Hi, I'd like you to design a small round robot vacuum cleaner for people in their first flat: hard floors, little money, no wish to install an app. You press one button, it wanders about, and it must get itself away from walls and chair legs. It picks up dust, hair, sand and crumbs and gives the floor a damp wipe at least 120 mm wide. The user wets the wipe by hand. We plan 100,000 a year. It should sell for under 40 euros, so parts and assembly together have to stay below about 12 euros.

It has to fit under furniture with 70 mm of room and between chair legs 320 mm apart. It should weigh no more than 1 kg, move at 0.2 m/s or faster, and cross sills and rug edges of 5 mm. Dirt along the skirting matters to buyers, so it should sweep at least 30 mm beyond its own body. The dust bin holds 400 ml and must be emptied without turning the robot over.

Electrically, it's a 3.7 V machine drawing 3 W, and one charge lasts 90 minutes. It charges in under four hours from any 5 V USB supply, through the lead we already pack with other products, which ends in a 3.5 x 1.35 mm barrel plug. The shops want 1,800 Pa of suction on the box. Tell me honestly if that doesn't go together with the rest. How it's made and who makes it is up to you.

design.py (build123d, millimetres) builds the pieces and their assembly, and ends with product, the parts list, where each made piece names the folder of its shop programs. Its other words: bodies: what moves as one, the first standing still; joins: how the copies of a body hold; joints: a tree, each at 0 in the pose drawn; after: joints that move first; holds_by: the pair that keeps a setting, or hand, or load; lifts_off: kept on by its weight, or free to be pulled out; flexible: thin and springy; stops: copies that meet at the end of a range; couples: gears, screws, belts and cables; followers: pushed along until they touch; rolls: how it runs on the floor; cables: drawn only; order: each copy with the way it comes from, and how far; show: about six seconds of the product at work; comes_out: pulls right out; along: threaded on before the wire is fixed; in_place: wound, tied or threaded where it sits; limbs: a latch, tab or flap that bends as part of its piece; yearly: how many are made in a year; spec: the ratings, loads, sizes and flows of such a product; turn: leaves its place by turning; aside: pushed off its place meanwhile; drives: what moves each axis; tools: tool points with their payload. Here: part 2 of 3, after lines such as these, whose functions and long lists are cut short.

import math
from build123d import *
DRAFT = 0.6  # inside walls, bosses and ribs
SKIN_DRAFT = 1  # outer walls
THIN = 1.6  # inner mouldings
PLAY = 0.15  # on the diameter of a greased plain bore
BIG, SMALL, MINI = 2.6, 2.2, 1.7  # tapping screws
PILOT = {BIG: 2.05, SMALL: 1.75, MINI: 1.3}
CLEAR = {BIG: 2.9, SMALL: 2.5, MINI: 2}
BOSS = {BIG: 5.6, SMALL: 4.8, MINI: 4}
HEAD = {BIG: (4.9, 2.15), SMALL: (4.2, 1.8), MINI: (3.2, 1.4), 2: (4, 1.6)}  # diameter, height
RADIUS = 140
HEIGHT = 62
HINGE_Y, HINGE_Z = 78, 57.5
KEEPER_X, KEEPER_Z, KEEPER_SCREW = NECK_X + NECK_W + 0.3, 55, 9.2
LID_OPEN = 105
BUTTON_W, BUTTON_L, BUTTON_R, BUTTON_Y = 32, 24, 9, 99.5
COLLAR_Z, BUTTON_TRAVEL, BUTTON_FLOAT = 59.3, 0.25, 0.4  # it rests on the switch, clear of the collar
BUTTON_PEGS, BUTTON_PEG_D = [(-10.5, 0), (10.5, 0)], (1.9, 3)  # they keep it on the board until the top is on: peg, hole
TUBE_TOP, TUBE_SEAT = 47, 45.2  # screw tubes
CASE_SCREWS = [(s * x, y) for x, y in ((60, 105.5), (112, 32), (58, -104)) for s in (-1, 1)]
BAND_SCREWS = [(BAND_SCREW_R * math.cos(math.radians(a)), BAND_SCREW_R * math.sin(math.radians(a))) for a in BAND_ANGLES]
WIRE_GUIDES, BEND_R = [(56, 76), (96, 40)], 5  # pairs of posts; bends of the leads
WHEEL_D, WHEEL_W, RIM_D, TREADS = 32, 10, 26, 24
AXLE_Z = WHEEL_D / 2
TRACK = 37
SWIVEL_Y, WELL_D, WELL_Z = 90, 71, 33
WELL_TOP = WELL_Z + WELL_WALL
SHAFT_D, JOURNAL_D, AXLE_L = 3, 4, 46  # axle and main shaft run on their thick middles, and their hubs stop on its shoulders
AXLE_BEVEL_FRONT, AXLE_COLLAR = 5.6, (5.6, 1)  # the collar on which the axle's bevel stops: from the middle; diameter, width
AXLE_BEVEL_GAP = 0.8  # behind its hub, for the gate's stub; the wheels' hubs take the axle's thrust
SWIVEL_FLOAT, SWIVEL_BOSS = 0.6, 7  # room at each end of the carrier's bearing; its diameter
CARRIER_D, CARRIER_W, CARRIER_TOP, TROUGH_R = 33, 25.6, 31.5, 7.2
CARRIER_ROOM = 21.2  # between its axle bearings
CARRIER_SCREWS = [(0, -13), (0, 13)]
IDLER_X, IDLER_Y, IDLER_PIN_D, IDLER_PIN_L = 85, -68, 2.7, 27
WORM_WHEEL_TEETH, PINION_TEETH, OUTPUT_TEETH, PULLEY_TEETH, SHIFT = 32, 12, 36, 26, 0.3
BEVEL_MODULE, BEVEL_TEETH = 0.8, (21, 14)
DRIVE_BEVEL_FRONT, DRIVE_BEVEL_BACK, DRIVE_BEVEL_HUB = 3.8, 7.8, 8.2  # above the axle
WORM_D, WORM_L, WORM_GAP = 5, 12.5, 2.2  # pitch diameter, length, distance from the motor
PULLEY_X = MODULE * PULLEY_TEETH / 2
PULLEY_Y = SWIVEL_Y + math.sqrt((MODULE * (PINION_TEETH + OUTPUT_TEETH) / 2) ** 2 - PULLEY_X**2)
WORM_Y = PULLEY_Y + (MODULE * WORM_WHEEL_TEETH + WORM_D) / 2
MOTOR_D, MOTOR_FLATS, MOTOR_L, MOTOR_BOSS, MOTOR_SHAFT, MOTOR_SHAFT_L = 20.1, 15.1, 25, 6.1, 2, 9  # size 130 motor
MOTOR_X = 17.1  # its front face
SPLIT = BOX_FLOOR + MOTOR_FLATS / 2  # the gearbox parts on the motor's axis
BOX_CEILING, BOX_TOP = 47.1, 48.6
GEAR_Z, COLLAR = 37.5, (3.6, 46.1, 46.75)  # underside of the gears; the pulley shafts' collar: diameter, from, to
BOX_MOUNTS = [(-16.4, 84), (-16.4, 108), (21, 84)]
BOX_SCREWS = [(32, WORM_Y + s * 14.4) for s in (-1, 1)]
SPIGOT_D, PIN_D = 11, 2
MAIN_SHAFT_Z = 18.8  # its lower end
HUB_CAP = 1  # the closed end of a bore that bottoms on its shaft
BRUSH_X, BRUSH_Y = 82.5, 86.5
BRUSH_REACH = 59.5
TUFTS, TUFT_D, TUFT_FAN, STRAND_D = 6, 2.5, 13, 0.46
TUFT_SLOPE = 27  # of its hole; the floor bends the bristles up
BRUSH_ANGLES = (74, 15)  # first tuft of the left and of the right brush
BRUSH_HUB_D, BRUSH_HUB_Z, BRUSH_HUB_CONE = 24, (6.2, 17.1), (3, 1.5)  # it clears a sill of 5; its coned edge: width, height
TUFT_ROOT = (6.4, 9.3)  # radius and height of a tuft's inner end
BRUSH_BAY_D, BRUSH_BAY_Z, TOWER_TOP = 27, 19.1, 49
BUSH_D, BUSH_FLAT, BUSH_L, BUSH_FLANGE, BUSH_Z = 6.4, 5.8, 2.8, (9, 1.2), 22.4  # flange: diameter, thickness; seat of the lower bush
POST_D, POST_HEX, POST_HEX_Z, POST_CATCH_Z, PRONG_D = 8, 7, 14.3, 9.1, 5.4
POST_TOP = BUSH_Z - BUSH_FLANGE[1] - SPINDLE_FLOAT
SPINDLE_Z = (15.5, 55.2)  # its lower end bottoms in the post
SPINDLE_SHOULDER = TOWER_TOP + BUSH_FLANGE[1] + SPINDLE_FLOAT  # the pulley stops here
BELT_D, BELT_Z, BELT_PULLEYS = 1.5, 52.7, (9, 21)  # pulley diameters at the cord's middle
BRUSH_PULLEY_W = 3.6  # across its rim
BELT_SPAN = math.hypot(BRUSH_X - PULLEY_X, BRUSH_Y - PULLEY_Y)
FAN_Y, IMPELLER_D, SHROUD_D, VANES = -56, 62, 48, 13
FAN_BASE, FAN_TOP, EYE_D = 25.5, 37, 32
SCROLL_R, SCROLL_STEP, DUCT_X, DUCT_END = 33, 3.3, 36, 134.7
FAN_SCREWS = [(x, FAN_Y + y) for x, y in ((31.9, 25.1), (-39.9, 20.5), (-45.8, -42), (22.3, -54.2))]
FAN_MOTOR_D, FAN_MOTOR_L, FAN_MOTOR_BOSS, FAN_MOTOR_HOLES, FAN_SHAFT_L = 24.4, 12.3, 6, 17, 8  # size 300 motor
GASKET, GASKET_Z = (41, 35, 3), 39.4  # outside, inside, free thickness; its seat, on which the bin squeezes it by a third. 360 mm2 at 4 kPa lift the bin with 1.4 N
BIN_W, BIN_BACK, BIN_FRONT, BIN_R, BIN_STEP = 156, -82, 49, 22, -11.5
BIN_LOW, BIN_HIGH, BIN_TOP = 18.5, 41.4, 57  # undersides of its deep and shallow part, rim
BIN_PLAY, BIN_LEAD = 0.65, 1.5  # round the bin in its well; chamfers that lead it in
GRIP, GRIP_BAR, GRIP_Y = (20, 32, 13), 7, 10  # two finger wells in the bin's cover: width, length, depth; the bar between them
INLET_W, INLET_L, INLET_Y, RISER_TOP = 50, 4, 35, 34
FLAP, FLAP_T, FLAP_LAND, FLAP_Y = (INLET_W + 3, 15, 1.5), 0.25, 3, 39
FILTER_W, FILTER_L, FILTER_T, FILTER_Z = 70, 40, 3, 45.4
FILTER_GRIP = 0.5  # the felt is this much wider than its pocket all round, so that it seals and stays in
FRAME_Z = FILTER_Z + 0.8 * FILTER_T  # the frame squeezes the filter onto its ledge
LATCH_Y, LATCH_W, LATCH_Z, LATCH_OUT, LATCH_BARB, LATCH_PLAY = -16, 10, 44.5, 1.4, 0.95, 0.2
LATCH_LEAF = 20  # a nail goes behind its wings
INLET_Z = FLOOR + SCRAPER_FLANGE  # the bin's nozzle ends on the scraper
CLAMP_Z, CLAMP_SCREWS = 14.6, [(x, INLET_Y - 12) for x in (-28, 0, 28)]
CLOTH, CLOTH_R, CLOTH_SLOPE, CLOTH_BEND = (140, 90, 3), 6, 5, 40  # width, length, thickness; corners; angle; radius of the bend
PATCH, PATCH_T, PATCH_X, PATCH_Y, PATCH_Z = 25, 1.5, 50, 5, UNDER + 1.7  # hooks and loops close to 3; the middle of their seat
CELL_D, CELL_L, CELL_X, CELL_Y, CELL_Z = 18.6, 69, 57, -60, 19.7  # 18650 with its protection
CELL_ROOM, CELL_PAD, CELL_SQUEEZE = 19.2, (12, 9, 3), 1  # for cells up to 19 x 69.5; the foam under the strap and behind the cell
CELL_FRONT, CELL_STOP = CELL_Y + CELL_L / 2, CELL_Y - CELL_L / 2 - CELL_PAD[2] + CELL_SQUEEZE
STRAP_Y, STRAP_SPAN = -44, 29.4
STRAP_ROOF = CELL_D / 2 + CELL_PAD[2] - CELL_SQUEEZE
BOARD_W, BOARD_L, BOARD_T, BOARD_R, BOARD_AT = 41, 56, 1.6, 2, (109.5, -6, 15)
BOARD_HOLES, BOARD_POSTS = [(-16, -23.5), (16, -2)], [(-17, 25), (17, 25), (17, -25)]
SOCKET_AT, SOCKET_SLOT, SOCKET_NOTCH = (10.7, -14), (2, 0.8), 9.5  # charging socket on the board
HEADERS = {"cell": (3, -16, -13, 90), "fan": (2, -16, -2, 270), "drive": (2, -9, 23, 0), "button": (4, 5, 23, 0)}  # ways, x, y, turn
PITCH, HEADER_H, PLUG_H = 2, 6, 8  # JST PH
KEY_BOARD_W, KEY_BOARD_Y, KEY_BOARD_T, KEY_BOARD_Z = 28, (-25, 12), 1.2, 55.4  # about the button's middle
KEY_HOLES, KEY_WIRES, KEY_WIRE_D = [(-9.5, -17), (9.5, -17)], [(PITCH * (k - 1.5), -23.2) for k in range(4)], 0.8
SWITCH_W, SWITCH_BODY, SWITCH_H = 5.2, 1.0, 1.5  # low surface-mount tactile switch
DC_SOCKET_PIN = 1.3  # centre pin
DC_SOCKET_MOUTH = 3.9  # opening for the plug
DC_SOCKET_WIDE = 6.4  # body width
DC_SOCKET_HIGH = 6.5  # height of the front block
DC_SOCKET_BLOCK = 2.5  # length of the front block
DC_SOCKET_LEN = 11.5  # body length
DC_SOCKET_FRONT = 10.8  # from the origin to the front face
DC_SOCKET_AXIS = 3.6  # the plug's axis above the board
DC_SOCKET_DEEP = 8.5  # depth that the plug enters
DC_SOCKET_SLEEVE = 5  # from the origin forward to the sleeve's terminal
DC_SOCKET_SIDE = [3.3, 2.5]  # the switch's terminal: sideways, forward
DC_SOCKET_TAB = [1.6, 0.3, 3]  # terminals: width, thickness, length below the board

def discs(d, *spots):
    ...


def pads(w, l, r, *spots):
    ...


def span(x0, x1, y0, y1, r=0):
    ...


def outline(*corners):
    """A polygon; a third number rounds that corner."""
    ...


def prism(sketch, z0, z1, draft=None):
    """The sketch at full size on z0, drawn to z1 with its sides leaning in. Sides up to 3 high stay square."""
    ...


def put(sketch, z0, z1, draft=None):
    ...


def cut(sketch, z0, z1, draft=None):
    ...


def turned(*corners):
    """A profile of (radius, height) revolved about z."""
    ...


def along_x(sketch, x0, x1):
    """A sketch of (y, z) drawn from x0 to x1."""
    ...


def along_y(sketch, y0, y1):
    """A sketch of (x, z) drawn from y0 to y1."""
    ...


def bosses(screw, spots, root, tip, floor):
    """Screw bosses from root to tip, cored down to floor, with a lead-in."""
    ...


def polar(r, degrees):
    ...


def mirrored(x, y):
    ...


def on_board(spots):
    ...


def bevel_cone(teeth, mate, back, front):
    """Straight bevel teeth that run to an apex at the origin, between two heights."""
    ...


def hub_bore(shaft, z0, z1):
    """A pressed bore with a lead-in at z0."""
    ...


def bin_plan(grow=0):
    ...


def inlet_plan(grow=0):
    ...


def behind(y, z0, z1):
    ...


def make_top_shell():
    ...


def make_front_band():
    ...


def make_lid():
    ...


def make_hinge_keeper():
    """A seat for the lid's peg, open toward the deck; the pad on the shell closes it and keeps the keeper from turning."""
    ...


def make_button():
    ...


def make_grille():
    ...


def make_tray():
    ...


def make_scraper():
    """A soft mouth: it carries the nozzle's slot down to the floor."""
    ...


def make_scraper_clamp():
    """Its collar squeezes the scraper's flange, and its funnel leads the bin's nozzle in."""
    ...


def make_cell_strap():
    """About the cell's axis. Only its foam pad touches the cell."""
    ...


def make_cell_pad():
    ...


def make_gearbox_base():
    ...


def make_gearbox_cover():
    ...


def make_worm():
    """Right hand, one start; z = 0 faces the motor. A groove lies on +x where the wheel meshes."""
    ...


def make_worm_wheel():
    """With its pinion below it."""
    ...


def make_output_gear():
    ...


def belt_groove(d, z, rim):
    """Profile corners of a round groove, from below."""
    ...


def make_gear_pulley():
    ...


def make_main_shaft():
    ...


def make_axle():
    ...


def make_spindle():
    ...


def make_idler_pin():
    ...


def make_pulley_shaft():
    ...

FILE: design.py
# ---------------------------------------------------------------- carrier and wheels
def make_drive_bevel():
    """The pitch cone's apex, on the axle, is the origin."""
    front, back, hub, nose = DRIVE_BEVEL_FRONT, DRIVE_BEVEL_BACK, DRIVE_BEVEL_HUB, MAIN_SHAFT_Z - AXLE_Z
    with BuildPart() as gear:
        add(bevel_cone(*BEVEL_TEETH, back, front))
        add(prism(discs(BEVEL_MODULE * (BEVEL_TEETH[0] + 0.5)), back, front - 1), mode=Mode.INTERSECT)
        put(discs(6.2), back, hub)
        put(discs(6.2), front, nose)
        cut(discs(10.6) - discs(6.4), back, back - 1.8, 15)
        hub_bore(SHAFT_D, hub, nose)
    return gear.part


def make_axle_bevel():
    front, back, hub = AXLE_BEVEL_FRONT, BEVEL_MODULE * BEVEL_TEETH[0] / 2, CARRIER_ROOM / 2 - AXLE_BEVEL_GAP
    with BuildPart() as gear:
        add(bevel_cone(*BEVEL_TEETH[::-1], back, front))
        put(discs(JOURNAL_D + 3.2), back, hub)
        hub_bore(JOURNAL_D, front, hub)
    return gear.part


def carrier_plan(inside=0):
    return discs(CARRIER_D - 2 * THIN * inside) & pads(CARRIER_W + inside * (CARRIER_ROOM - CARRIER_W), 2 * CARRIER_D, 0)


def axle_seat():
    return along_x(discs(JOURNAL_D + PLAY, (0, AXLE_Z)), -CARRIER_W, CARRIER_W)


def trough(r, plan):
    """The cap's bulge round the bevel gear."""
    return along_x(discs(2 * r, (0, AXLE_Z)), -CARRIER_W, CARRIER_W) & prism(plan, AXLE_Z, AXLE_Z - 10)


def make_carrier():
    roof = CARRIER_TOP - THIN
    with BuildPart() as carrier:
        put(carrier_plan(), AXLE_Z, CARRIER_TOP)
        cut(carrier_plan(1), AXLE_Z, roof)
        put(discs(16) - discs(13), CARRIER_TOP, WELL_Z)  # thrust ring
        # its bearing reaches from the bevel gear up through the well's ceiling
        put(discs(SWIVEL_BOSS), roof, AXLE_Z + DRIVE_BEVEL_HUB + SWIVEL_FLOAT)
        put(discs(SWIVEL_BOSS), CARRIER_TOP, WELL_TOP - SWIVEL_FLOAT)
        cut(discs(JOURNAL_D + PLAY), WELL_TOP, AXLE_Z, 0)
        cut(discs(JOURNAL_D + 0.8), WELL_TOP - SWIVEL_FLOAT, WELL_TOP - SWIVEL_FLOAT - 0.4, 45)
        bosses(SMALL, CARRIER_SCREWS, roof, AXLE_Z, AXLE_Z + 7.2)
        cut(discs(2.8, *CARRIER_SCREWS), CARRIER_TOP, AXLE_Z + 8.6, SKIN_DRAFT)
        add(axle_seat(), mode=Mode.SUBTRACT)
    return carrier.part


def make_carrier_cap():
    with BuildPart() as cap:
        put(carrier_plan(), AXLE_Z, AXLE_Z - THIN)
        add(trough(TROUGH_R + THIN, carrier_plan()))
        add(trough(TROUGH_R, carrier_plan(1)), mode=Mode.SUBTRACT)
        add(axle_seat(), mode=Mode.SUBTRACT)
        put(discs(2, *[(x, y) for x in (-9.45, 9.45) for y in (-10, 10)]), AXLE_Z, AXLE_Z + 1.5, 10)  # pegs in the carrier's corners
        cut(discs(CLEAR[SMALL], *CARRIER_SCREWS), AXLE_Z, AXLE_Z - THIN)
    return cap.part


def make_wheel():
    r, h, hub = RIM_D / 2, WHEEL_W / 2, WHEEL_W / 2 + 0.5
    half = [(3, hub), (3.1, 0.8), (r - 1.6, 0.8), (r - 1.5, h), (r - 0.1, h), (r, 1), (r + 0.8, 0.8)]
    with BuildPart() as wheel:
        add(turned((0, hub), *half, *[(x, -z) for x, z in half[::-1]], (0, -hub)))
        hub_bore(SHAFT_D, hub, 0)
        hub_bore(SHAFT_D, -hub, 0)
    return wheel.part


def make_tyre():
    r, h, seat = WHEEL_D / 2, WHEEL_W / 2, 0.975 * RIM_D / 2  # stretched onto the rim
    with BuildPart() as tyre:
        add(turned((seat, h), (r, h, 2.2), (r, -h, 2.2), (seat, -h), (seat, -1), (seat + 0.8, -0.8), (seat + 0.8, 0.8), (seat, 1)))
        with PolarLocations(r, TREADS, 180 / TREADS):
            Box(1.2, 1.1, 2 * WHEEL_W, mode=Mode.SUBTRACT)
    return tyre.part


# ---------------------------------------------------------------- brushes
def make_brush_pulley():
    """About the belt's plane."""
    rim, low, high = BELT_PULLEYS[1] / 2 + 1, SPINDLE_SHOULDER - BELT_Z, SPINDLE_Z[1] - BELT_Z
    inner, h = BELT_PULLEYS[1] / 2 - BELT_D / 2 - 1.4, BRUSH_PULLEY_W / 2
    with BuildPart() as pulley:
        add(turned((0, low), (3.1, low), (3.1, -h), (rim, -h), *belt_groove(BELT_PULLEYS[1], 0, rim), (rim, h), (inner, h), (inner, -0.4), (2.6, -0.4), (2.6, high), (0, high)))
        put(pads(2 * inner + 1, 1, 0) + pads(1, 2 * inner + 1, 0), -0.4, h)
        hub_bore(PIN_D, low, high)
    return pulley.part


def make_tower_bush():
    """z = 0 is the flange's seat. Pulley and post keep the two bushes of a tower in."""
    bore, r, (across, flange) = (SHAFT_D + PLAY) / 2, BUSH_D / 2, BUSH_FLANGE
    with BuildPart() as bush:
        add(turned((bore + 0.3, flange), (across / 2, flange), (across / 2, 0), (r, 0), (r, 0.4 - BUSH_L), (r - 0.25, -BUSH_L),
                   (bore + 0.25, -BUSH_L), (bore, 0.3 - BUSH_L), (bore, flange - 0.3)))
        cut(span(BUSH_FLAT - r, BUSH_D, -r, r), 0, -BUSH_L)
    return bush.part


def hexagon(flats):
    return outline(*[polar(flats / math.sqrt(3), 60 * k) for k in range(6)])


def make_brush_post():
    flange, r, tip = BRUSH_HUB_Z[1] + 0.1, PRONG_D / 2, POST_CATCH_Z - 2
    with BuildPart() as post:
        add(turned((0, POST_TOP), (POST_D / 2 - 0.5, POST_TOP), (POST_D / 2, POST_TOP - 0.5), (POST_D / 2, flange + 1.3), (5.5, flange + 1.3), (5.5, flange), (0, flange)))
        put(hexagon(POST_HEX), flange, POST_HEX_Z)
        prongs = turned((0, POST_HEX_Z), (r, POST_HEX_Z), (r, POST_CATCH_Z), (r + 0.5, POST_CATCH_Z - 0.4), (r + 0.5, POST_CATCH_Z - 0.7), (r - 0.3, tip), (0, tip))
        add(prongs & prism(pads(2, 2.6, 0, *mirrored(r - 0.1, 0)), POST_HEX_Z, tip, 0))
        hub_bore(SHAFT_D, POST_TOP, SPINDLE_Z[0])
    return post.part


def tuft_plane(k):
    """The inner end of a tuft in the hub; z points along the bristles."""
    a, slope = 360 * k / TUFTS, math.radians(TUFT_SLOPE)
    return Plane((*polar(TUFT_ROOT[0], a), TUFT_ROOT[1]), x_dir=(*polar(1, a + 90), 0), z_dir=(*polar(math.cos(slope), a), -math.sin(slope)))


def brush_hub_moulding():
    r, (low, high), (cone, rise) = BRUSH_HUB_D / 2, BRUSH_HUB_Z, BRUSH_HUB_CONE
    with BuildPart() as hub:
        add(turned((0, low), (r - cone, low), (r - 0.15, low + rise), (r, high), (r - THIN, high), (r - THIN - 0.1, low + rise + 1), (r - cone - 0.4, low + THIN),
                   (7, low + THIN), (5.8, POST_CATCH_Z + 0.8), (5.6, high), (0, high)))
        rib = prism(span(4.5, r - 1, -2.3, 2.3), low + THIN, TUFT_ROOT[1] + 2.3)
        add([rib.rotate(Axis.Z, 360 * k / TUFTS) for k in range(TUFTS)])
        cut(discs(10.6), low, POST_CATCH_Z, 26)  # dish that hides the prongs
        cut(hexagon(POST_HEX + 0.2), high, POST_HEX_Z - 0.1)
        cut(discs(PRONG_D + 0.3), POST_HEX_Z, POST_CATCH_Z)
        cut(discs(POST_HEX), POST_HEX_Z - 0.1, POST_HEX_Z - 1.3, 30)
    return hub.part


def make_brush_hub():
    with BuildPart() as hub:
        add(brush_hub_moulding())
        hole = turned((0, -0.3 * TUFT_D), (TUFT_D / 2, 0), (TUFT_D / 2, 8), (0, 8))
        add([tuft_plane(k) * hole for k in range(TUFTS)], mode=Mode.SUBTRACT)
    return hub.part


def make_tuft():
    """A bundle of bristles that flattens and fans out. The floor bends it up from the line of its hole."""
    tip = tuft_plane(0).to_local_coords(Vector(BRUSH_REACH, 0, STRAND_D / 2))
    root, flat, lift, count = 8, 17, 1.5, 9
    with BuildPart() as tuft:
        put(discs(TUFT_D + 0.12), 0, root, 0)
        with BuildSketch(Plane.XY.offset(root)):
            Circle(TUFT_D / 2)
        with BuildSketch(Plane((0, lift, flat))):
            Ellipse(2.6, 0.7)
        loft()
        for k in range(count):
            side = 2 * k / (count - 1) - 1
            start, end = Vector(2.1 * side, lift, flat - 0.3), tip + Vector(TUFT_FAN / 2 * side, 0, -0.4 * side**2)
            add(Solid.make_cylinder(STRAND_D / 2, (end - start).length, Plane(start, z_dir=end - start)))
    return tuft.part


def make_belt():
    r1, r2 = (d / 2 for d in BELT_PULLEYS)
    a = math.asin((r1 - r2) / BELT_SPAN)
    top1, top2 = (r1 * math.sin(a), r1 * math.cos(a)), (BELT_SPAN + r2 * math.sin(a), r2 * math.cos(a))
    with BuildPart() as belt:
        with BuildLine() as middle:
            Line(top1, top2)
            ThreePointArc(top2, (BELT_SPAN + r2, 0), (top2[0], -top2[1]))
            Line((top2[0], -top2[1]), (top1[0], -top1[1]))
            ThreePointArc((top1[0], -top1[1]), (-r1, 0), top1)
        with BuildSketch(Plane(origin=(*top1, 0), z_dir=(math.cos(a), -math.sin(a), 0))):
            Circle(BELT_D / 2)
        sweep(path=middle.wire())
    return belt.part


# ---------------------------------------------------------------- fan
def scroll_plan(grow=0):
    """Three quarter circles that widen anticlockwise into the duct, which runs on past the grille."""
    c, end = SCROLL_STEP / 2, -RADIUS - 10
    centres = [Vector(c, FAN_Y + c), Vector(-c, FAN_Y + c), Vector(-c, FAN_Y - c)]
    tongue = Vector(c, FAN_Y - SCROLL_R)
    with BuildSketch() as scroll:
        with BuildLine():
            arcs = [CenterArc(centre, SCROLL_R + c + k * SCROLL_STEP, 90 * k - 90, 90) for k, centre in enumerate(centres)]
            mouth = Vector(DUCT_X, 4 - DUCT_END) - tongue
            Polyline(arcs[2] @ 1, ((arcs[2] @ 1).X, end), tongue + mouth * ((end - tongue.Y) / mouth.Y), tongue)
        make_face()
        if grow:
            offset(amount=grow, kind=Kind.INTERSECTION if grow > 0 else Kind.ARC)
        if grow >= 0:
            fillet(scroll.vertices().sort_by_distance(tongue)[0], 0.8)
    return scroll.sketch


def make_fan_housing():
    floor = FAN_BASE + THIN
    with BuildPart() as housing:
        put(scroll_plan(THIN), FAN_TOP, FAN_BASE)
        put(discs(BOSS[BIG] + 0.6, *FAN_SCREWS), FAN_TOP, FAN_BASE)
        cut(scroll_plan(), FAN_TOP, floor)
        add(prism(discs(2 * DUCT_END), FAN_TOP, FAN_BASE), mode=Mode.INTERSECT)
        cut(discs(CLEAR[BIG], *FAN_SCREWS), FAN_TOP, FAN_BASE, -DRAFT)
        cut(discs(FAN_MOTOR_BOSS + 0.1, (0, FAN_Y)) + discs(2.2, *mirrored(FAN_MOTOR_HOLES / 2, FAN_Y)), floor, FAN_BASE)
    return housing.part


def eye_openings():
    with BuildSketch() as eye:
        Circle(EYE_D / 2)
        Circle(4, mode=Mode.SUBTRACT)
        with BuildLine(mode=Mode.PRIVATE) as swirl:
            ThreePointArc(polar(3, 0), polar(10.5, 22), polar(EYE_D / 2 + 1, 55))
        with PolarLocations(0, 7):
            SlotArc(swirl.edge(), 1.3, mode=Mode.SUBTRACT)
    return Pos(0, FAN_Y) * eye.sketch


def make_fan_cover():
    with BuildPart() as cover:
        put(scroll_plan(THIN) + discs(BOSS[BIG] + 0.6, *FAN_SCREWS), FAN_TOP, FAN_TOP + THIN)
        put(scroll_plan(-0.15) - scroll_plan(-1.25), FAN_TOP, FAN_TOP - 1.2)
        add(prism(discs(2 * DUCT_END), FAN_TOP - 2, FAN_TOP + THIN, 0), mode=Mode.INTERSECT)
        put(discs(GASKET[0] + 0.4, (0, FAN_Y)) - discs(GASKET[1] - 0.4, (0, FAN_Y)), FAN_TOP + THIN, GASKET_Z)
        cut(eye_openings() + discs(CLEAR[BIG], *FAN_SCREWS), FAN_TOP, FAN_TOP + THIN)
    return cover.part


def impeller_core():
    """Within this cone the vanes stand on the disc; outside it they hang from the shroud."""
    return prism(discs(SHROUD_D), FAN_TOP - FAN_BASE, 0, 3)


def make_impeller():
    """z = 0 is the motor's front face. The disc, raised over the motor's screws, ends where the shroud ring begins, so that both draw."""
    r, back, top = IMPELLER_D / 2, THIN + 0.9, FAN_TOP - FAN_BASE - 0.7
    with BuildSketch() as blade:
        with BuildLine(mode=Mode.PRIVATE) as sweepback:
            ThreePointArc(polar(16, 0), polar(23, -16), polar(r - 0.8, -36))
        with PolarLocations(0, VANES):
            SlotArc(sweepback.edge(), 1.3)
    vanes = lambda root, tip: prism(blade.sketch, root, tip, SKIN_DRAFT)
    with BuildPart() as impeller:
        add(turned((0, back), (2.5, back), (2.5, back + 1.5), (11.3, back + 1.5), (13.3, back), (r, back), (r, back + 1.3), (13.8, back + 1.3), (11.8, back + 2.8), (2.5, back + 2.8), (2.5, FAN_SHAFT_L + HUB_CAP), (0, FAN_SHAFT_L + HUB_CAP)))
        add(vanes(back + 1.3, top))
        add(impeller_core(), mode=Mode.INTERSECT)
        add(prism(discs(IMPELLER_D), top, top - 1.2, 3) + vanes(top - 1.2, back) - impeller_core())
        hub_bore(MOTOR_SHAFT, back, FAN_SHAFT_L)
    return impeller.part


def flat_piece(sketch, thickness):
    with BuildPart() as piece:
        extrude(sketch, thickness)
    return piece.part


def make_fan_gasket():
    return flat_piece(discs(GASKET[0]) - discs(GASKET[1]), GASKET[2])


# ---------------------------------------------------------------- bin
def filter_plan(grow=0, y=0):
    return pads(FILTER_W + 2 * grow, FILTER_L + 2 * grow, 5 + grow, (0, y))


def bin_body(wall):
    """Deep in front of the fan, shallow above it."""
    return prism(bin_plan(-wall), BIN_TOP, BIN_LOW + wall) - behind(BIN_STEP + 0.25 + wall, BIN_LOW - 1, BIN_HIGH + wall)


def flap_hollow(wall):
    """The raised land ahead of the riser is cored out from below."""
    return prism(span(-INLET_W / 2 - wall, INLET_W / 2 + wall, INLET_Y + INLET_L / 2 + 1.9 - wall, BIN_FRONT - 2 + wall), BIN_LOW, RISER_TOP - THIN + wall)


def make_bin():
    with BuildPart() as bin:
        add(bin_body(0))
        chamfer(bin.faces().sort_by(Axis.Z)[0].edges(), BIN_LEAD - 0.3)
        put(pads(2 * LATCH_OUT, LATCH_W, 0, *mirrored(BIN_W / 2, LATCH_Y)), BIN_TOP, LATCH_Z)
        add(bin_body(THIN), mode=Mode.SUBTRACT)
        put(inlet_plan(THIN + 0.1), BIN_LOW, INLET_Z)
        chamfer(bin.faces().sort_by(Axis.Z)[0].edges(), 0.6)
        put(span(-INLET_W / 2 - 1.9, INLET_W / 2 + 1.9, INLET_Y - INLET_L / 2 - 1.9, BIN_FRONT - 1), BIN_LOW + THIN, RISER_TOP)
        add(flap_hollow(0), mode=Mode.SUBTRACT)
        cut(inlet_plan(), INLET_Z, RISER_TOP, -DRAFT)  # it widens upward, so that nothing wedges
        put(filter_plan(1.4, FAN_Y), BIN_HIGH + THIN, FILTER_Z + FILTER_T + THIN)
        cut(filter_plan(0.05, FAN_Y), FILTER_Z + FILTER_T + THIN, FILTER_Z)
        cut(filter_plan(-1.8, FAN_Y), FILTER_Z, BIN_HIGH + THIN)
        cut(discs(EYE_D, (0, FAN_Y)), BIN_HIGH, BIN_HIGH + THIN)
    return bin.part


def latch_windows():
    """Open above each barb."""
    return prism(pads(2.4, LATCH_W + 0.6, 0, *mirrored(BIN_W / 2 + LATCH_OUT - 0.8, LATCH_Y)), BIN_TOP + THIN, LATCH_Z - LATCH_PLAY)


def grip_wells(wall):
    """Thumb and finger pinch the bar between them."""
    w, l, depth = GRIP
    return prism(pads(w + 2 * wall, l + 2 * wall, 5 + wall, *mirrored((GRIP_BAR + w) / 2, GRIP_Y)), BIN_TOP + THIN, BIN_TOP + THIN - depth - wall, SKIN_DRAFT)


def make_bin_cover():
    x, ledge, tip = BIN_W / 2 + LATCH_OUT + 0.1, LATCH_Z - LATCH_PLAY, BIN_HIGH + 0.4
    with BuildPart() as cover:
        put(bin_plan() + pads(2 * x + 3, LATCH_LEAF, 0, (0, LATCH_Y)), BIN_TOP, BIN_TOP + THIN)
        put(bin_plan(-THIN - 0.1) - bin_plan(-THIN - 1.3), BIN_TOP, BIN_TOP - 2.5)
        add(grip_wells(THIN))
        add(grip_wells(0), mode=Mode.SUBTRACT)
        put(pads(1.5, LATCH_LEAF, 0, *mirrored(x + 0.75, LATCH_Y)), BIN_TOP, tip)
        barb = along_y(outline((x + 0.5, ledge), (x - LATCH_BARB, ledge), (x - LATCH_BARB, ledge - 0.5), (x + 0.5, tip)), LATCH_Y - LATCH_W / 2, LATCH_Y + LATCH_W / 2)
        add([barb, barb.mirror(Plane.YZ)])
        add(latch_windows(), mode=Mode.SUBTRACT)
    return cover.part


def make_filter():
    return flat_piece(filter_plan(FILTER_GRIP), FILTER_T)


def make_filter_frame():
    """Its two grips pull the filter out of its pocket; the bin's cover holds them down."""
    bay = (FILTER_W - 5) / 4
    with BuildPart() as frame:
        put(filter_plan(-0.1) - pads(bay - 1.5, FILTER_L - 6, 2, *[(bay * (k - 1.5), 0) for k in range(4)]), 0, THIN)
        put(pads(1.4, 14, 0, *mirrored(FILTER_W / 2 - 1.7, 0)), THIN, BIN_TOP - FRAME_Z)
    return frame.part


def make_flap():
    return flat_piece(pads(*FLAP), FLAP_T)


def cloth_lengths():
    """The sloping front, the bend, and the tail that lies on the floor."""
    slope = math.radians(CLOTH_SLOPE)
    under_patch = PATCH_Z - (2 * PATCH_T + CLOTH[2]) * math.cos(slope)
    front = (under_patch - (CLOTH_BEND + CLOTH[2]) * (1 - math.cos(slope))) / math.sin(slope) + PATCH / 2
    bend = (CLOTH_BEND + CLOTH[2] / 2) * slope
    return front, bend, CLOTH[1] - front - bend


def make_cloth():
    """The origin is on the floor, where the tail begins."""
    (w, _, thick), (front, _, tail) = CLOTH, cloth_lengths()
    end = lambda y: outline((-w / 2, 0), (w / 2, 0), (w / 2, y, CLOTH_R), (-w / 2, y, CLOTH_R))
    centre = Axis((0, 0, CLOTH_BEND + thick), (1, 0, 0))
    with BuildPart() as cloth:
        put(end(-tail), 0, thick)
        revolve(cloth.faces().sort_by(Axis.Y)[-1], centre, CLOTH_SLOPE)
        add(prism(end(front), 0, thick).rotate(centre, CLOTH_SLOPE))
    return cloth.part


def make_patch():
    return flat_piece(pads(PATCH, PATCH, 1), PATCH_T)


# ---------------------------------------------------------------- boards and bought parts
def header_pins(name):
    ways, x, y, turn = HEADERS[name]
    return [(x + dx, y + dy) for dx, dy in (polar(PITCH * (k - (ways - 1) / 2), turn) for k in range(ways))]


def socket_slots():
    """(x, y, turn) of the terminals of a 3.5 x 1.35 barrel socket whose mouth points to +x: pin, sleeve, switch."""
    x, y = SOCKET_AT
    return [(x, y, 90), (x + DC_SOCKET_SLEEVE, y, 90), (x + DC_SOCKET_SIDE[1], y + DC_SOCKET_SIDE[0], 0)]


def make_main_board():
    with BuildPart() as board:
        with BuildSketch():
            RectangleRounded(BOARD_W, BOARD_L, BOARD_R)
            add(discs(CLEAR[SMALL], *BOARD_HOLES), mode=Mode.SUBTRACT)
            add(discs(0.75, *[pin for name in HEADERS for pin in header_pins(name)]), mode=Mode.SUBTRACT)
            for x, y, turn in socket_slots():
                with Locations((x, y)):
                    SlotOverall(*SOCKET_SLOT, rotation=turn, mode=Mode.SUBTRACT)
        extrude(amount=BOARD_T)
    return board.part


def make_button_board():
    holes = discs(CLEAR[MINI], *KEY_HOLES) + discs(KEY_WIRE_D, *KEY_WIRES) + discs(BUTTON_PEG_D[1], *BUTTON_PEGS)
    return flat_piece(span(-KEY_BOARD_W / 2, KEY_BOARD_W / 2, *KEY_BOARD_Y, BOARD_R) - holes, KEY_BOARD_T)


def make_header(ways):
    length = PITCH * (ways - 1)
    with BuildPart() as header:
        put(span(-length / 2 - 1.95, length / 2 + 1.95, -2.8, 1.7), 0, HEADER_H, 0)
        cut(span(-length / 2 - 1.45, length / 2 + 1.45, -2.3, 1.2) + span(-0.6, 0.6, 1, 2), 1.5, HEADER_H, 0)  # with the key's slot
        put(pads(0.5, 0.5, 0, *[(PITCH * k - length / 2, 0) for k in range(ways)]), 0, -3.4, 0)
    return header.part


def make_plug(ways):
    length = PITCH * (ways - 1)
    with BuildPart() as plug:
        put(span(-length / 2 - 1.46, length / 2 + 1.46, -2.31, 1.21) + span(-0.5, 0.5, 1, 1.7), 1.5, HEADER_H + 1, 0)
        put(span(-length / 2 - 1.9, length / 2 + 1.9, -2.7, 1.7), HEADER_H + 1, PLUG_H, 0)
    return plug.part


def make_dc_socket_body():
    back = DC_SOCKET_LEN - DC_SOCKET_FRONT
    with BuildPart() as body:
        with Locations((0, DC_SOCKET_BLOCK / 2 - DC_SOCKET_FRONT, DC_SOCKET_HIGH / 2)):
            Box(DC_SOCKET_WIDE, DC_SOCKET_BLOCK, DC_SOCKET_HIGH)
        with Locations((0, back, DC_SOCKET_AXIS / 2)):
            Box(DC_SOCKET_WIDE, DC_SOCKET_LEN - 1, DC_SOCKET_AXIS, align=(Align.CENTER, Align.MAX, Align.CENTER))
        with Locations(Location((0, back, DC_SOCKET_AXIS), (90, 0, 0))):
            Cylinder(0.9 * (DC_SOCKET_HIGH - DC_SOCKET_AXIS), DC_SOCKET_LEN - 1, align=(Align.CENTER, Align.CENTER, Align.MIN))  # round back
        with Locations(Location((0, -DC_SOCKET_FRONT, DC_SOCKET_AXIS), (90, 0, 0))):
            Cylinder(DC_SOCKET_MOUTH / 2, DC_SOCKET_DEEP, align=(Align.CENTER, Align.CENTER, Align.MAX), mode=Mode.SUBTRACT)
        side, ahead = DC_SOCKET_SIDE
        with Locations((side, -ahead, 0)):
            Box(2 * DC_SOCKET_TAB[1], DC_SOCKET_TAB[0], 2 * DC_SOCKET_TAB[2], mode=Mode.SUBTRACT)  # room for the switch's terminal
    return body.part


def make_dc_socket_metal():
    wide, thick, long = DC_SOCKET_TAB
    side, ahead = DC_SOCKET_SIDE
    with BuildPart() as metal:
        with Locations(Location((0, DC_SOCKET_DEEP - DC_SOCKET_FRONT, DC_SOCKET_AXIS), (90, 0, 0))):
            Cylinder(DC_SOCKET_PIN / 2, DC_SOCKET_DEEP - 1, align=(Align.CENTER, Align.CENTER, Align.MIN))
            fillet(metal.edges().group_by(Axis.Y)[0], 0.3 * DC_SOCKET_PIN)
        with Locations((0, 0, -long / 2), (0, -DC_SOCKET_SLEEVE, -long / 2)):
            Box(wide, thick, long)
        with Locations((side, -ahead, 0)):
            Box(thick, wide, 2 * long)
    return metal.part


def make_switch():
    with BuildPart() as switch:
        put(pads(SWITCH_W, SWITCH_W, 0.4), 0, SWITCH_BODY)
        put(pads(1.2, 0.5, 0, *[(x, y) for x in (-2.9, 2.9) for y in (-1.9, 1.9)]), 0, 0.2)
        cut(discs(3), 0.2, 0.8)
        cut(discs(2.1), 0.8, SWITCH_BODY)
    return switch.part


def make_switch_stem():
    with BuildPart() as stem:
        put(discs(2.9), 0.2 + BUTTON_TRAVEL, 0.8)
        put(discs(2), 0.8, SWITCH_H)
    return stem.part


def make_cell():
    with BuildPart() as cell:
        Cylinder(CELL_D / 2, CELL_L)
        fillet(cell.edges().filter_by(GeomType.CIRCLE), 0.8)
    return cell.part


def motor_can(d, flats, length, cap, boss, tabs, holes=0):
    """The front face is z = 0, and the shaft points to +z."""
    plan = lambda less: discs(d - less) & pads(2 * d, flats - less, 0) if flats else discs(d - less)
    with BuildPart() as motor:
        put(plan(0), 0, cap - length, 0)
        fillet(motor.faces().sort_by(Axis.Z)[-1].edges(), 0.9)
        put(plan(1), cap - length, -length, 0)
        put(discs(boss), 0, 1.4)
        put(discs(boss), -length, -length - tabs / 2)
        put(pads(0.4, 2, 0, *mirrored(d / 3, 0)), -length, -length - tabs)
        cut(discs(MOTOR_SHAFT + 0.04), 2, -2.6, 0)
        if holes:
            cut(discs(2, *mirrored(holes / 2, 0)), 0, -3)
    return motor.part


def make_drive_motor():
    return motor_can(MOTOR_D, MOTOR_FLATS, MOTOR_L, 5, MOTOR_BOSS, 3)


def make_fan_motor():
    return motor_can(FAN_MOTOR_D, 0, FAN_MOTOR_L, 2.5, FAN_MOTOR_BOSS, 2.5, FAN_MOTOR_HOLES)


def make_motor_shaft(length):
    with BuildPart() as shaft:
        put(discs(MOTOR_SHAFT), -2.5, length, 0)
        chamfer(shaft.edges().group_by(Axis.Z)[-1], 0.2)
    return shaft.part


def make_screw(d, length):
    """Pan head with a cross recess; tapping screws are pointed."""
    across, high = HEAD[d]
    point = (0.1 * d, 0.8 * d) if d in PILOT else (0.38 * d, 0.24)
    with BuildPart() as screw:
        add(turned((0, -length), (point[0], -length), (d / 2, point[1] - length), (d / 2, 0), (across / 2, 0), (across / 2, 0.55 * high), (across / 3, high), (0, high)))
        cut(pads(across / 2, 0.5, 0) + pads(0.5, across / 2, 0), high, high / 2)
    return screw.part


# ---------------------------------------------------------------- places
def meshing(angle, teeth, line, mate):
    """The turn of a gear of mate teeth that lies in direction line from a gear turned by angle."""
    return line + 180 + 180 / mate + (line - angle) * teeth / mate


def up(spots, z):
    return [Location((x, y, z)) for x, y in spots]


def down(spots, z):
    return [Location((x, y, z), (180, 0, 0)) for x, y in spots]


def toward(origin, z_dir, x_dir):
    return Plane(origin, x_dir=x_dir, z_dir=z_dir).location


def header_place(name):
    _, x, y, turn = HEADERS[name]
    return Location((BOARD_AT[0] + x, BOARD_AT[1] + y, BOARD_AT[2] + BOARD_T), turn)


SIDES = (-1, 1)  # left, right
BRUSH_PLACES = [Location((s * BRUSH_X, BRUSH_Y, 0), a) for s, a in zip(SIDES, BRUSH_ANGLES)]
WHEEL_PLACES = [toward((s * x, y, AXLE_Z), (1, 0, 0), (0, 1, 0)) for x, y in ((TRACK / 2, SWIVEL_Y), (IDLER_X, IDLER_Y)) for s in SIDES]
DRIVE_MOTOR_PLACE = toward((MOTOR_X, WORM_Y, SPLIT), (-1, 0, 0), (0, -1, 0))
OUTPUT_TURN = meshing(0, PINION_TEETH, math.degrees(math.atan2(SWIVEL_Y - PULLEY_Y, -PULLEY_X)), OUTPUT_TEETH)
BELT_TURNS = [math.degrees(math.atan2(BRUSH_Y - PULLEY_Y, s * (BRUSH_X - PULLEY_X))) for s in SIDES]
SOCKET_PLACE = Location((*on_board([SOCKET_AT])[0], BOARD_AT[2] + BOARD_T), 90)

SWITCH_PLACE = Location((0, BUTTON_Y, KEY_BOARD_Z + KEY_BOARD_T))
PATCH_PLACES = [Location((s * PATCH_X, PATCH_Y, PATCH_Z), (CLOTH_SLOPE, 0, 0)) for s in SIDES]
CLOTH_Y = PATCH_Y + (2 * PATCH_T - CLOTH_BEND) * math.sin(math.radians(CLOTH_SLOPE)) - (cloth_lengths()[0] - PATCH / 2) * math.cos(math.radians(CLOTH_SLOPE))

if __name__ == "__main__":
    keeper, wheel, tyre, idler_pin, patch = make_hinge_keeper(), make_wheel(), make_tyre(), make_idler_pin(), make_patch()
    pulley_shaft, gear_pulley, belt, spindle = make_pulley_shaft(), make_gear_pulley(), make_belt(), make_spindle()
    brush_pulley, brush_post, brush_hub, tuft = make_brush_pulley(), make_brush_post(), make_brush_hub(), make_tuft()
    case_screw, fan_screw, motor_screw, bush = make_screw(BIG, 9.5), make_screw(BIG, 22), make_screw(2, 4), make_tower_bush()
    long_screw, small_screw, mini_screw = make_screw(SMALL, 8), make_screw(SMALL, 6.5), make_screw(MINI, 5)
    motor_header, motor_plug, cell_pad = make_header(2), make_plug(2), make_cell_pad()
    assembly = Compound(children=[
        Location() * make_tray(),  # Tray-1
        Location() * make_top_shell(),  # Top shell-1
        Location() * make_front_band(),  # Front band-1
        Location() * make_grille(),  # Grille-1
        Location() * make_lid(),  # Lid-1
        *[Location((s * KEEPER_X, HINGE_Y, 0), 90 - 90 * s) * keeper for s in SIDES],  # Hinge keeper
        Location((0, BUTTON_Y, 0)) * make_button(),  # Button-1
        Location() * make_gearbox_base(),  # Gearbox base-1
        Location() * make_gearbox_cover(),  # Gearbox cover-1
        DRIVE_MOTOR_PLACE * make_drive_motor(),  # Drive motor-1
        DRIVE_MOTOR_PLACE * make_motor_shaft(MOTOR_SHAFT_L),  # Drive motor shaft-1
        DRIVE_MOTOR_PLACE * Pos(0, 0, WORM_GAP) * make_worm(),  # Worm-1
        Location((PULLEY_X, PULLEY_Y, GEAR_Z)) * make_worm_wheel(),  # Worm wheel-1
        Location((0, SWIVEL_Y, GEAR_Z), OUTPUT_TURN) * make_output_gear(),  # Output gear-1
        Location((0, SWIVEL_Y, MAIN_SHAFT_Z)) * make_main_shaft(),  # Main shaft-1
        *[place * pulley_shaft for place in up(mirrored(PULLEY_X, PULLEY_Y), WELL_TOP + 0.1)],  # Pulley shaft
        *[Location((s * PULLEY_X, PULLEY_Y, BOX_TOP + 0.4), a) * gear_pulley for s, a in zip(SIDES, (meshing(0, PULLEY_TEETH, 180, PULLEY_TEETH), 0))],  # Gear pulley
        Location((0, SWIVEL_Y, 0)) * make_carrier(),  # Carrier-1
        Location((0, SWIVEL_Y, 0)) * make_carrier_cap(),  # Carrier cap-1
        Location((0, SWIVEL_Y, AXLE_Z)) * make_drive_bevel(),  # Drive bevel-1
        toward((0, SWIVEL_Y, AXLE_Z), (-1, 0, 0), (0, 0, 1)) * make_axle_bevel(),  # Axle bevel-1
        toward((-AXLE_L / 2, SWIVEL_Y, AXLE_Z), (1, 0, 0), (0, 1, 0)) * make_axle(),  # Axle-1
        *[place * wheel for place in WHEEL_PLACES],  # Wheel
        *[place * tyre for place in WHEEL_PLACES],  # Tyre
        *[place * Pos(0, 0, -IDLER_PIN_L / 2) * idler_pin for place in WHEEL_PLACES[2:]],  # Idler pin
        *[Location((s * PULLEY_X, PULLEY_Y, BELT_Z), a) * belt for s, a in zip(SIDES, BELT_TURNS)],  # Belt
        *[place * bush for place in up(mirrored(BRUSH_X, BRUSH_Y), TOWER_TOP) + down(mirrored(BRUSH_X, BRUSH_Y), BUSH_Z)],  # Tower bush
        *[place * Pos(0, 0, BELT_Z) * brush_pulley for place in BRUSH_PLACES],  # Brush pulley
        *[place * Pos(0, 0, SPINDLE_Z[0]) * spindle for place in BRUSH_PLACES],  # Spindle
        *[place * brush_post for place in BRUSH_PLACES],  # Brush post
        *[place * brush_hub for place in BRUSH_PLACES],  # Brush hub
        *[place * tuft_plane(k).location * tuft for place in BRUSH_PLACES for k in range(TUFTS)],  # Tuft
        Location() * make_fan_housing(),  # Fan housing-1
        Location() * make_fan_cover(),  # Fan cover-1
        Location((0, FAN_Y, FAN_BASE)) * make_fan_motor(),  # Fan motor-1
        Location((0, FAN_Y, FAN_BASE)) * make_motor_shaft(FAN_SHAFT_L),  # Fan motor shaft-1
        Location((0, FAN_Y, FAN_BASE)) * make_impeller(),  # Impeller-1
        Location((0, FAN_Y, GASKET_Z)) * make_fan_gasket(),  # Fan gasket-1
        Location() * make_bin(),  # Bin-1
        Location() * make_bin_cover(),  # Bin cover-1
        Location((0, FAN_Y, FILTER_Z)) * make_filter(),  # Filter-1
        Location((0, FAN_Y, FRAME_Z)) * make_filter_frame(),  # Filter frame-1
        Location((0, FLAP_Y, RISER_TOP)) * make_flap(),  # Flap-1
        Location() * make_scraper(),  # Scraper-1
        Location() * make_scraper_clamp(),  # Scraper clamp-1
        *[place * Pos(0, 0, -PATCH_T) * patch for place in PATCH_PLACES],  # Hook patch
        *[place * Pos(0, 0, -2 * PATCH_T) * patch for place in PATCH_PLACES],  # Loop patch
        Location((0, CLOTH_Y, 0)) * make_cloth(),  # Cloth-1
        toward((CELL_X, CELL_Y, CELL_Z), (0, 1, 0), (1, 0, 0)) * make_cell(),  # Cell-1
        Location((CELL_X, STRAP_Y, CELL_Z)) * make_cell_strap(),  # Cell strap-1
        Location((CELL_X, STRAP_Y, CELL_Z + STRAP_ROOF - CELL_PAD[2])) * cell_pad,  # Cell pad-1
        toward((CELL_X, CELL_STOP, CELL_Z - 4), (0, 1, 0), (1, 0, 0)) * cell_pad,  # Cell pad-2
        Location(BOARD_AT) * make_main_board(),  # Main board-1
        SOCKET_PLACE * make_dc_socket_body(),  # Charging socket-1
        SOCKET_PLACE * make_dc_socket_metal(),  # Socket contacts-1
        header_place("cell") * make_header(3),  # Cell header-1
        header_place("cell") * make_plug(3),  # Cell plug-1
        *[header_place(name) * motor_header for name in ("drive", "fan")],  # Motor header
        *[header_place(name) * motor_plug for name in ("drive", "fan")],  # Motor plug
        header_place("button") * make_header(4),  # Button header-1
        header_place("button") * make_plug(4),  # Button plug-1
        Location((0, BUTTON_Y, KEY_BOARD_Z)) * make_button_board(),  # Button board-1
        SWITCH_PLACE * make_switch(),  # Start switch-1
        SWITCH_PLACE * make_switch_stem(),  # Start switch stem-1
        *[place * case_screw for place in down(CASE_SCREWS, TUBE_SEAT)],  # Case screw
        *[place * long_screw for place in down(BAND_SCREWS, TUBE_SEAT)],  # Band screw
        *[place * case_screw for place in up(BOX_MOUNTS, SPLIT + THIN)],  # Mounting screw
        *[place * long_screw for place in up(BOX_SCREWS, SPLIT + THIN)],  # Gearbox screw
        *[place * long_screw for place in down([(x, SWIVEL_Y + y) for x, y in CARRIER_SCREWS], AXLE_Z - THIN)],  # Cap screw
        *[place * fan_screw for place in up(FAN_SCREWS, FAN_TOP + THIN)],  # Fan screw
        *[place * motor_screw for place in up(mirrored(FAN_MOTOR_HOLES / 2, FAN_Y), FAN_BASE + THIN)],  # Motor screw
        *[place * small_screw for place in up(CLAMP_SCREWS, CLAMP_Z + THIN)],  # Clamp screw
        *[place * long_screw for place in up([(CELL_X + s * STRAP_SPAN / 2, STRAP_Y) for s in SIDES], CELL_Z + THIN)],  # Strap screw
        *[place * small_screw for place in up(on_board(BOARD_HOLES), BOARD_AT[2] + BOARD_T)],  # Board screw
        *[place * small_screw for place in down(mirrored(KEEPER_X + KEEPER_SCREW, HINGE_Y), KEEPER_Z - 1.4)],  # Keeper screw
        *[place * mini_screw for place in up([(x, BUTTON_Y + y) for x, y in KEY_HOLES], KEY_BOARD_Z + KEY_BOARD_T)],  # Button screw
    ])


# ---------------------------------------------------------------- product
def copies(name, count):
    return [f"{name}-{k + 1}" for k in range(count)]


def made(name, material, finish):
    return {name: {"folder": name.lower().replace(" ", "_"), "material": material, "finish": finish}}


def hinge(name, moves, at, axis, on="chassis", **more):
    return {"name": name, "type": "hinge", "on": on, "moves": moves, "at": list(at), "axis": list(axis), **more}


def step(names, way, travel):
    return {"put": [names] if isinstance(names, str) else names, "from": list(way), "travel": travel}


def group(name, *steps):
    return {"group": name, "steps": list(steps)}


def first(*names):
    return {"put": list(names)}


def wire(colour, d, *points):
    """A lead through points on the chassis; the first and last also give its direction."""
    spots = [Vector(p[:3]) for p in points]
    ways = [Vector(p[3]) if len(p) > 3 else (spots[k + 1] - spots[k]).normalized() + (spots[k] - spots[k - 1]).normalized() for k, p in enumerate(points)]
    return {"d": d, "finish": colour + " plastic", "through": [["chassis", list(p), list(w.normalized())] for p, w in zip(spots, ways)]}


def into_plug(name, k, way):
    """The end of a lead that arrives level, running that way, and bends down into way k of a plug."""
    (x, y), z = on_board(header_pins(name))[k], BOARD_AT[2] + BOARD_T + PLUG_H
    return (x - way[0] * BEND_R, y - way[1] * BEND_R, z + 1 + BEND_R, way), (x, y, z + 1, DOWN), (x, y, z, DOWN)


def through_guides(aside, z):
    (x0, y0), (x1, y1) = WIRE_GUIDES
    return (x0 + aside, y0, z, (0.2, -1, 0)), ((x0 + x1) / 2 + aside / 2, (y0 + y1) / 2 + aside, z, (1, -0.3, 0)), (x1 + aside, y1, z + 2, (0.2, -1, 0.15))


UP, DOWN, RIGHT, LEFT, FRONT, BACK = (0, 0, 1), (0, 0, -1), (1, 0, 0), (-1, 0, 0), (0, 1, 0), (0, -1, 0)
WHITE, BLACK = "white plastic", "black plastic"
ACETAL, STEEL = "acetal (POM)", "cold-heading steel C10C"
DRIVE_MOTOR = "small brushed DC motor 130, 3.7 V, 13000 rpm, knurled shaft, 100 nF suppression capacitor in its end cap"
FAN_MOTOR = "small brushed DC motor 300, 3.7 V 1.5 W, 12000 rpm, knurled shaft, 100 nF suppression capacitor in its end cap"
SWITCH = "tactile switch 5.2 x 5.2 x 1.5, surface mount, 3.4 N"
SOCKET = "DC barrel socket 3.5 x 1.35, for boards, 12 V 1 A"
TAPE = "hook-and-loop patch 25 x 25, 3 thick when closed, self-adhesive hooks, sew-on loops"
BRUSHES = ("left brush", "right brush")
TAB_X, FAN_TAB_Z = MOTOR_X + MOTOR_L + 3, FAN_BASE - FAN_MOTOR_L - 1.5

# Supply: the cell gives 3.7 V (4.2 to 3.0) and 0.8 A, 1.2 A at a wall, through a resettable fuse that holds 1.5 A and guards against a short.
# The charging socket takes 5 V, 0.5 A; a TP4056 charges the cell and watches its thermistor. The cell has its own protection.
# Drive motor: 0.4 A (1.9 A stalled), transistor Q1, motor plug 1, 26 AWG pair. Fan motor: 0.4 A (1.6 A), Q2, motor plug 2, 26 AWG pair.
# Each transistor has a shunt of 0.1 ohm, which the controller reads: it cuts both motors after 2 s above 1 A (drive) or 0.8 A (fan).
# Even on a flat cell a stalled drive takes 1.15 A, and a stalled fan 1 A.
# Start switch and run lamp: four 28 AWG wires to the button plug, all on the chassis. A second press, or the charger, cuts both motors.
LEADS = [
    *[wire(colour, 1.2, (TAB_X, WORM_Y + s * MOTOR_D / 3, SPLIT, RIGHT), (TAB_X + BEND_R, WORM_Y + s * MOTOR_D / 3, SPLIT - BEND_R, DOWN), (51 + s, 94, 24, (0.15, -1, -0.25)),
           *through_guides(s, 22), *into_plug("drive", k, BACK))
      for k, (s, colour) in enumerate(((-1, "red"), (1, "black")))],
    *[wire(colour, 1.2, (s * FAN_MOTOR_D / 3, FAN_Y + 1, FAN_TAB_Z, FRONT), (s * 5 + 6, -32, 12), (24, -19 - s, 12, RIGHT), (79, -19 - s, 12, RIGHT),
           (84.5, -15 - s, 17, (0, 0.7, 1)), (83.5, -8 - s, 25.6, UP), *into_plug("fan", k, RIGHT))
      for k, (s, colour) in enumerate(((-1, "red"), (1, "black")))],
    *[wire(colour, 1.2, (CELL_X + 2 * (k - 1), CELL_FRONT, CELL_Z + 3, FRONT), (CELL_X + 7, -17 - 2 * k, CELL_Z + 3, RIGHT), *into_plug("cell", 2 - k, RIGHT))
      for k, colour in enumerate(("white", "black", "red"))],
    *[wire(colour, 0.9, (x, BUTTON_Y + y, KEY_BOARD_Z, DOWN), (x, BUTTON_Y + y, 42 + 1.2 * k, DOWN), (x + BEND_R, BUTTON_Y + y, 37 + 1.2 * k, RIGHT),
           (26, BUTTON_Y + y, 37 + 1.2 * k, RIGHT), (47, 86 + k, 32 + k, (1, 0.1, -0.4)), *through_guides(k - 1.5, 27), *into_plug("button", k, (0.8, -0.6, 0)))
      for k, ((x, y), colour) in enumerate(zip(KEY_WIRES, ("yellow", "black", "green", "black")))],
]

product = {
    "name": "Round robot vacuum cleaner, 280 mm",
    "yearly": 100000,
    "pieces": {
        **made("Tray", "ABS", WHITE), **made("Top shell", "ABS", WHITE), **made("Front band", "ABS", WHITE),
        **made("Lid", "ABS", WHITE), **made("Button", "ABS", WHITE), **made("Grille", "ABS", "dark grey plastic"),
        **made("Hinge keeper", ACETAL, WHITE),
        **made("Gearbox base", ACETAL, BLACK), **made("Gearbox cover", ACETAL, BLACK),
        **made("Worm", ACETAL, WHITE), **made("Worm wheel", "PA6", WHITE), **made("Output gear", ACETAL, WHITE),
        **made("Gear pulley", ACETAL, WHITE), **made("Drive bevel", "PA6", WHITE), **made("Axle bevel", ACETAL, WHITE),
        **made("Carrier", ACETAL, BLACK), **made("Carrier cap", ACETAL, BLACK),
        **made("Wheel", ACETAL, BLACK), **made("Tyre", "rubber NR", "black rubber"),
        **made("Tower bush", ACETAL, WHITE), **made("Brush pulley", ACETAL, BLACK), **made("Brush post", ACETAL, WHITE), **made("Brush hub", "PP", BLACK),
        **made("Fan housing", "ABS", BLACK), **made("Fan cover", "ABS", BLACK), **made("Impeller", "PP", "light grey plastic"),
        **made("Bin", "ABS", "clear"), **made("Bin cover", "ABS", "clear"), **made("Filter frame", "ABS", "grey plastic"),
        **made("Scraper", "TPE", "light grey rubber"), **made("Scraper clamp", "ABS", BLACK), **made("Cell strap", "ABS", BLACK),
        **{name: {"folder": name.lower().replace(" ", "_"), "material": STEEL, "finish": "nickel"} for name in ("Main shaft", "Pulley shaft", "Axle", "Spindle", "Idler pin")},
        "Fan gasket": {"folder": "fan_gasket", "material": "foam", "finish": "black foam"},  # semi-closed-cell EPDM sealing foam: tight to the fan's suction as squeezed, and 4 kPa at most at half its thickness
        "Cell pad": {"folder": "cell_pad", "material": "foam", "finish": "black foam"},
        "Filter": {"folder": "filter", "material": "felt", "finish": "white felt"},
        "Flap": {"folder": "flap", "material": "rubber NR", "finish": "black rubber"},  # 40 Shore A
        "Cloth": {"folder": "cloth", "material": "felt", "finish": "light grey felt"},  # needled microfibre
        "Main board": {"folder": "main_board", "material": "FR4", "finish": "green"},
        "Button board": {"folder": "button_board", "material": "FR4", "finish": "green"},
        "Drive motor": {"bought": DRIVE_MOTOR, "material": "steel", "finish": "zinc steel", "grams": 16.6},
        "Drive motor shaft": {"bought": DRIVE_MOTOR, "material": "steel", "finish": "steel", "grams": 0.27},
        "Fan motor": {"bought": FAN_MOTOR, "material": "steel", "finish": "zinc steel", "grams": 21.6,
                      "threads": [{"male": False, "d": 2, "pitch": 0.4, "from": [x, y, 0], "to": [x, y, -3]} for x, y in mirrored(FAN_MOTOR_HOLES / 2, 0)]},
        "Fan motor shaft": {"bought": FAN_MOTOR, "material": "steel", "finish": "steel", "grams": 0.24},
        # Stretched by 6 %, a silicone belt pulls 0.3 N a strand: it slips at 0.005 N m on the brush, and the pair costs 0.0005 N m in the bearings.
        "Belt": {"bought": "round silicone drive belt 1.5 mm, 50 Shore A, endless, 190 long", "material": "silicone", "finish": "light grey rubber", "grams": 0.4, "flexible": True},
        "Tuft": {"bought": "tuft of nylon bristles, 55 long", "material": "nylon", "finish": BLACK, "grams": 0.15, "flexible": True},
        "Hook patch": {"bought": TAPE, "material": "nylon", "finish": WHITE, "grams": 0.3},
        "Loop patch": {"bought": TAPE, "material": "nylon", "finish": WHITE, "grams": 0.2},
        "Cell": {"bought": "lithium-ion cell 18650, 3.7 V 1500 mAh, with protection board, thermistor and leads", "material": "steel", "finish": "blue plastic", "grams": 43},
        "Charging socket": {"bought": SOCKET, "material": "pbt", "finish": BLACK, "grams": 0.41},
        "Socket contacts": {"bought": SOCKET, "material": "brass, nickel-plated", "finish": "nickel", "grams": 0.16},
        **{f"{name} header": {"bought": f"JST PH header, {ways}-way, upright, 2 A", "material": "pa66", "finish": WHITE, "grams": 0.05 * ways} for name, ways in (("Cell", 3), ("Motor", 2), ("Button", 4))},
        **{f"{name} plug": {"bought": f"JST PH plug, {ways}-way, keyed, 2 A", "material": "pa66", "finish": WHITE, "grams": 0.05 * ways} for name, ways in (("Cell", 3), ("Motor", 2), ("Button", 4))},
        "Start switch": {"bought": SWITCH, "material": "pa66", "finish": "steel", "grams": 0.06},
        "Start switch stem": {"bought": SWITCH, "material": "brass", "finish": "brass", "grams": 0.02},
        **{name + " screw": {"bought": "TAPPING 2.2x8"} for name in ("Band", "Gearbox", "Cap", "Strap")},
        **{name + " screw": {"bought": "TAPPING 2.2x6.5"} for name in ("Clamp", "Board", "Keeper")},
        **{name + " screw": {"bought": "TAPPING 2.6x9.5"} for name in ("Case", "Mounting")},
        "Fan screw": {"bought": "TAPPING 2.6x22"}, "Button screw": {"bought": "TAPPING 1.7x5"},
        "Motor screw": {"bought": "ISO7045 M2x4"},  # bought with a locking patch on its thread
    },
    "bodies": {
        "chassis": ["Tray-1"],
        "carrier": ["Carrier-1", "Carrier cap-1", *copies("Cap screw", 2)],
        "axle": ["Axle-1", "Axle bevel-1", *copies("Wheel", 2), *copies("Tyre", 2)],
        "main shaft": ["Main shaft-1", "Output gear-1", "Drive bevel-1"],
        "worm wheel": ["Pulley shaft-2", "Worm wheel-1", "Gear pulley-2"],
        "counter pulley": ["Pulley shaft-1", "Gear pulley-1"],
        "drive rotor": ["Drive motor shaft-1", "Worm-1"],
        **{name: [f"{part}-{k + 1}" for part in ("Spindle", "Brush pulley", "Brush post", "Brush hub")] + copies("Tuft", 2 * TUFTS)[k * TUFTS:][:TUFTS] for k, name in enumerate(BRUSHES)},
        "left idler": ["Wheel-3", "Tyre-3"],
        "right idler": ["Wheel-4", "Tyre-4"],
        "fan": ["Fan motor shaft-1", "Impeller-1"],
        "lid": ["Lid-1"],
        "bin": ["Bin-1", "Bin cover-1", "Filter-1", "Filter frame-1", "Flap-1"],
        "button": ["Button-1"],
        "switch stem": ["Start switch stem-1"],
    },
    "joins": [
        *[[a, b, "press"] for a, b in (("Worm-1", "Drive motor shaft-1"), ("Impeller-1", "Fan motor shaft-1"), ("Worm wheel-1", "Pulley shaft-2"), ("Output gear-1", "Main shaft-1"),
                                       ("Drive bevel-1", "Main shaft-1"), ("Axle bevel-1", "Axle-1"), ("Wheel-1", "Axle-1"), ("Wheel-2", "Axle-1"))],
        *[[f"{a}-{k}", f"{b}-{k}", how] for k in (1, 2) for a, b, how in (("Gear pulley", "Pulley shaft", "press"), ("Brush pulley", "Spindle", "press"), ("Brush post", "Spindle", "press"), ("Brush hub", "Brush post", "snap"))],
        *[[f"Tyre-{k}", f"Wheel-{k}", "press"] for k in (1, 2, 3, 4)],  # stretched over the rim's ridge
        *[[name, f"Brush hub-{k // TUFTS + 1}", "press"] for k, name in enumerate(copies("Tuft", 2 * TUFTS))],  # driven in with an anchor wire
        *[[name, "Tray-1", "snap"] for name in copies("Idler pin", 2)],
        *[[name, "Tray-1", "glue"] for name in copies("Hook patch", 2)],
        *[[name, "Cloth-1", "glue"] for name in copies("Loop patch", 2)],
        ["Fan gasket-1", "Fan cover-1", "glue"], ["Cell pad-1", "Cell strap-1", "glue"], ["Cell pad-2", "Tray-1", "glue"],
        ["Filter-1", "Filter frame-1", "glue"], ["Filter-1", "Bin-1", "press"], ["Flap-1", "Bin-1", "glue"], ["Bin cover-1", "Bin-1", "snap"],
        *[[name, "Main board-1", "solder"] for name in ("Socket contacts-1", "Cell header-1", "Motor header-1", "Motor header-2", "Button header-1")],
        *[[f"{name} plug-{k}", f"{name} header-{k}", "press"] for name, k in (("Cell", 1), ("Motor", 1), ("Motor", 2), ("Button", 1))],
        ["Start switch-1", "Button board-1", "solder"],
    ],
    "joints": [
        hinge("swivel", "carrier", (0, SWIVEL_Y, WELL_Z), UP),
        hinge("axle", "axle", (0, SWIVEL_Y, AXLE_Z), LEFT, on="carrier"),
        hinge("main shaft", "main shaft", (0, SWIVEL_Y, GEAR_Z), DOWN),
        hinge("worm wheel", "worm wheel", (PULLEY_X, PULLEY_Y, GEAR_Z), UP),
        hinge("counter pulley", "counter pulley", (-PULLEY_X, PULLEY_Y, BOX_TOP), DOWN),
        hinge("drive rotor", "drive rotor", (MOTOR_X, WORM_Y, SPLIT), RIGHT),
        *[hinge(name, name, (s * BRUSH_X, BRUSH_Y, TOWER_TOP), (0, 0, s)) for s, name in zip(SIDES, BRUSHES)],
        *[hinge(name, name, (s * IDLER_X, IDLER_Y, AXLE_Z), LEFT) for s, name in zip(SIDES, ("left idler", "right idler"))],
        hinge("fan", "fan", (0, FAN_Y, FAN_BASE), UP),
        hinge("lid", "lid", (0, HINGE_Y, HINGE_Z), LEFT, range=[0, LID_OPEN], holds_by="hand"),
        {"name": "bin", "type": "slide", "on": "chassis", "moves": "bin", "at": [0, LATCH_Y, BIN_TOP], "axis": list(UP), "range": [0, 60], "after": {"lid": LID_OPEN}, "comes_out": True, "lifts_off": True},
        {"name": "button", "type": "slide", "on": "chassis", "moves": "button", "at": [0, BUTTON_Y, HEIGHT], "axis": list(DOWN), "range": [-BUTTON_FLOAT, BUTTON_TRAVEL], "holds_by": "hand"},
        {"name": "switch", "type": "slide", "on": "chassis", "moves": "switch stem", "at": list(SWITCH_PLACE.position), "axis": list(DOWN), "range": [0, BUTTON_TRAVEL]},
    ],
    "stops": [{"joint": "lid", "at": angle, "between": ["Lid-1", "Top shell-1"]} for angle in (0, LID_OPEN)],
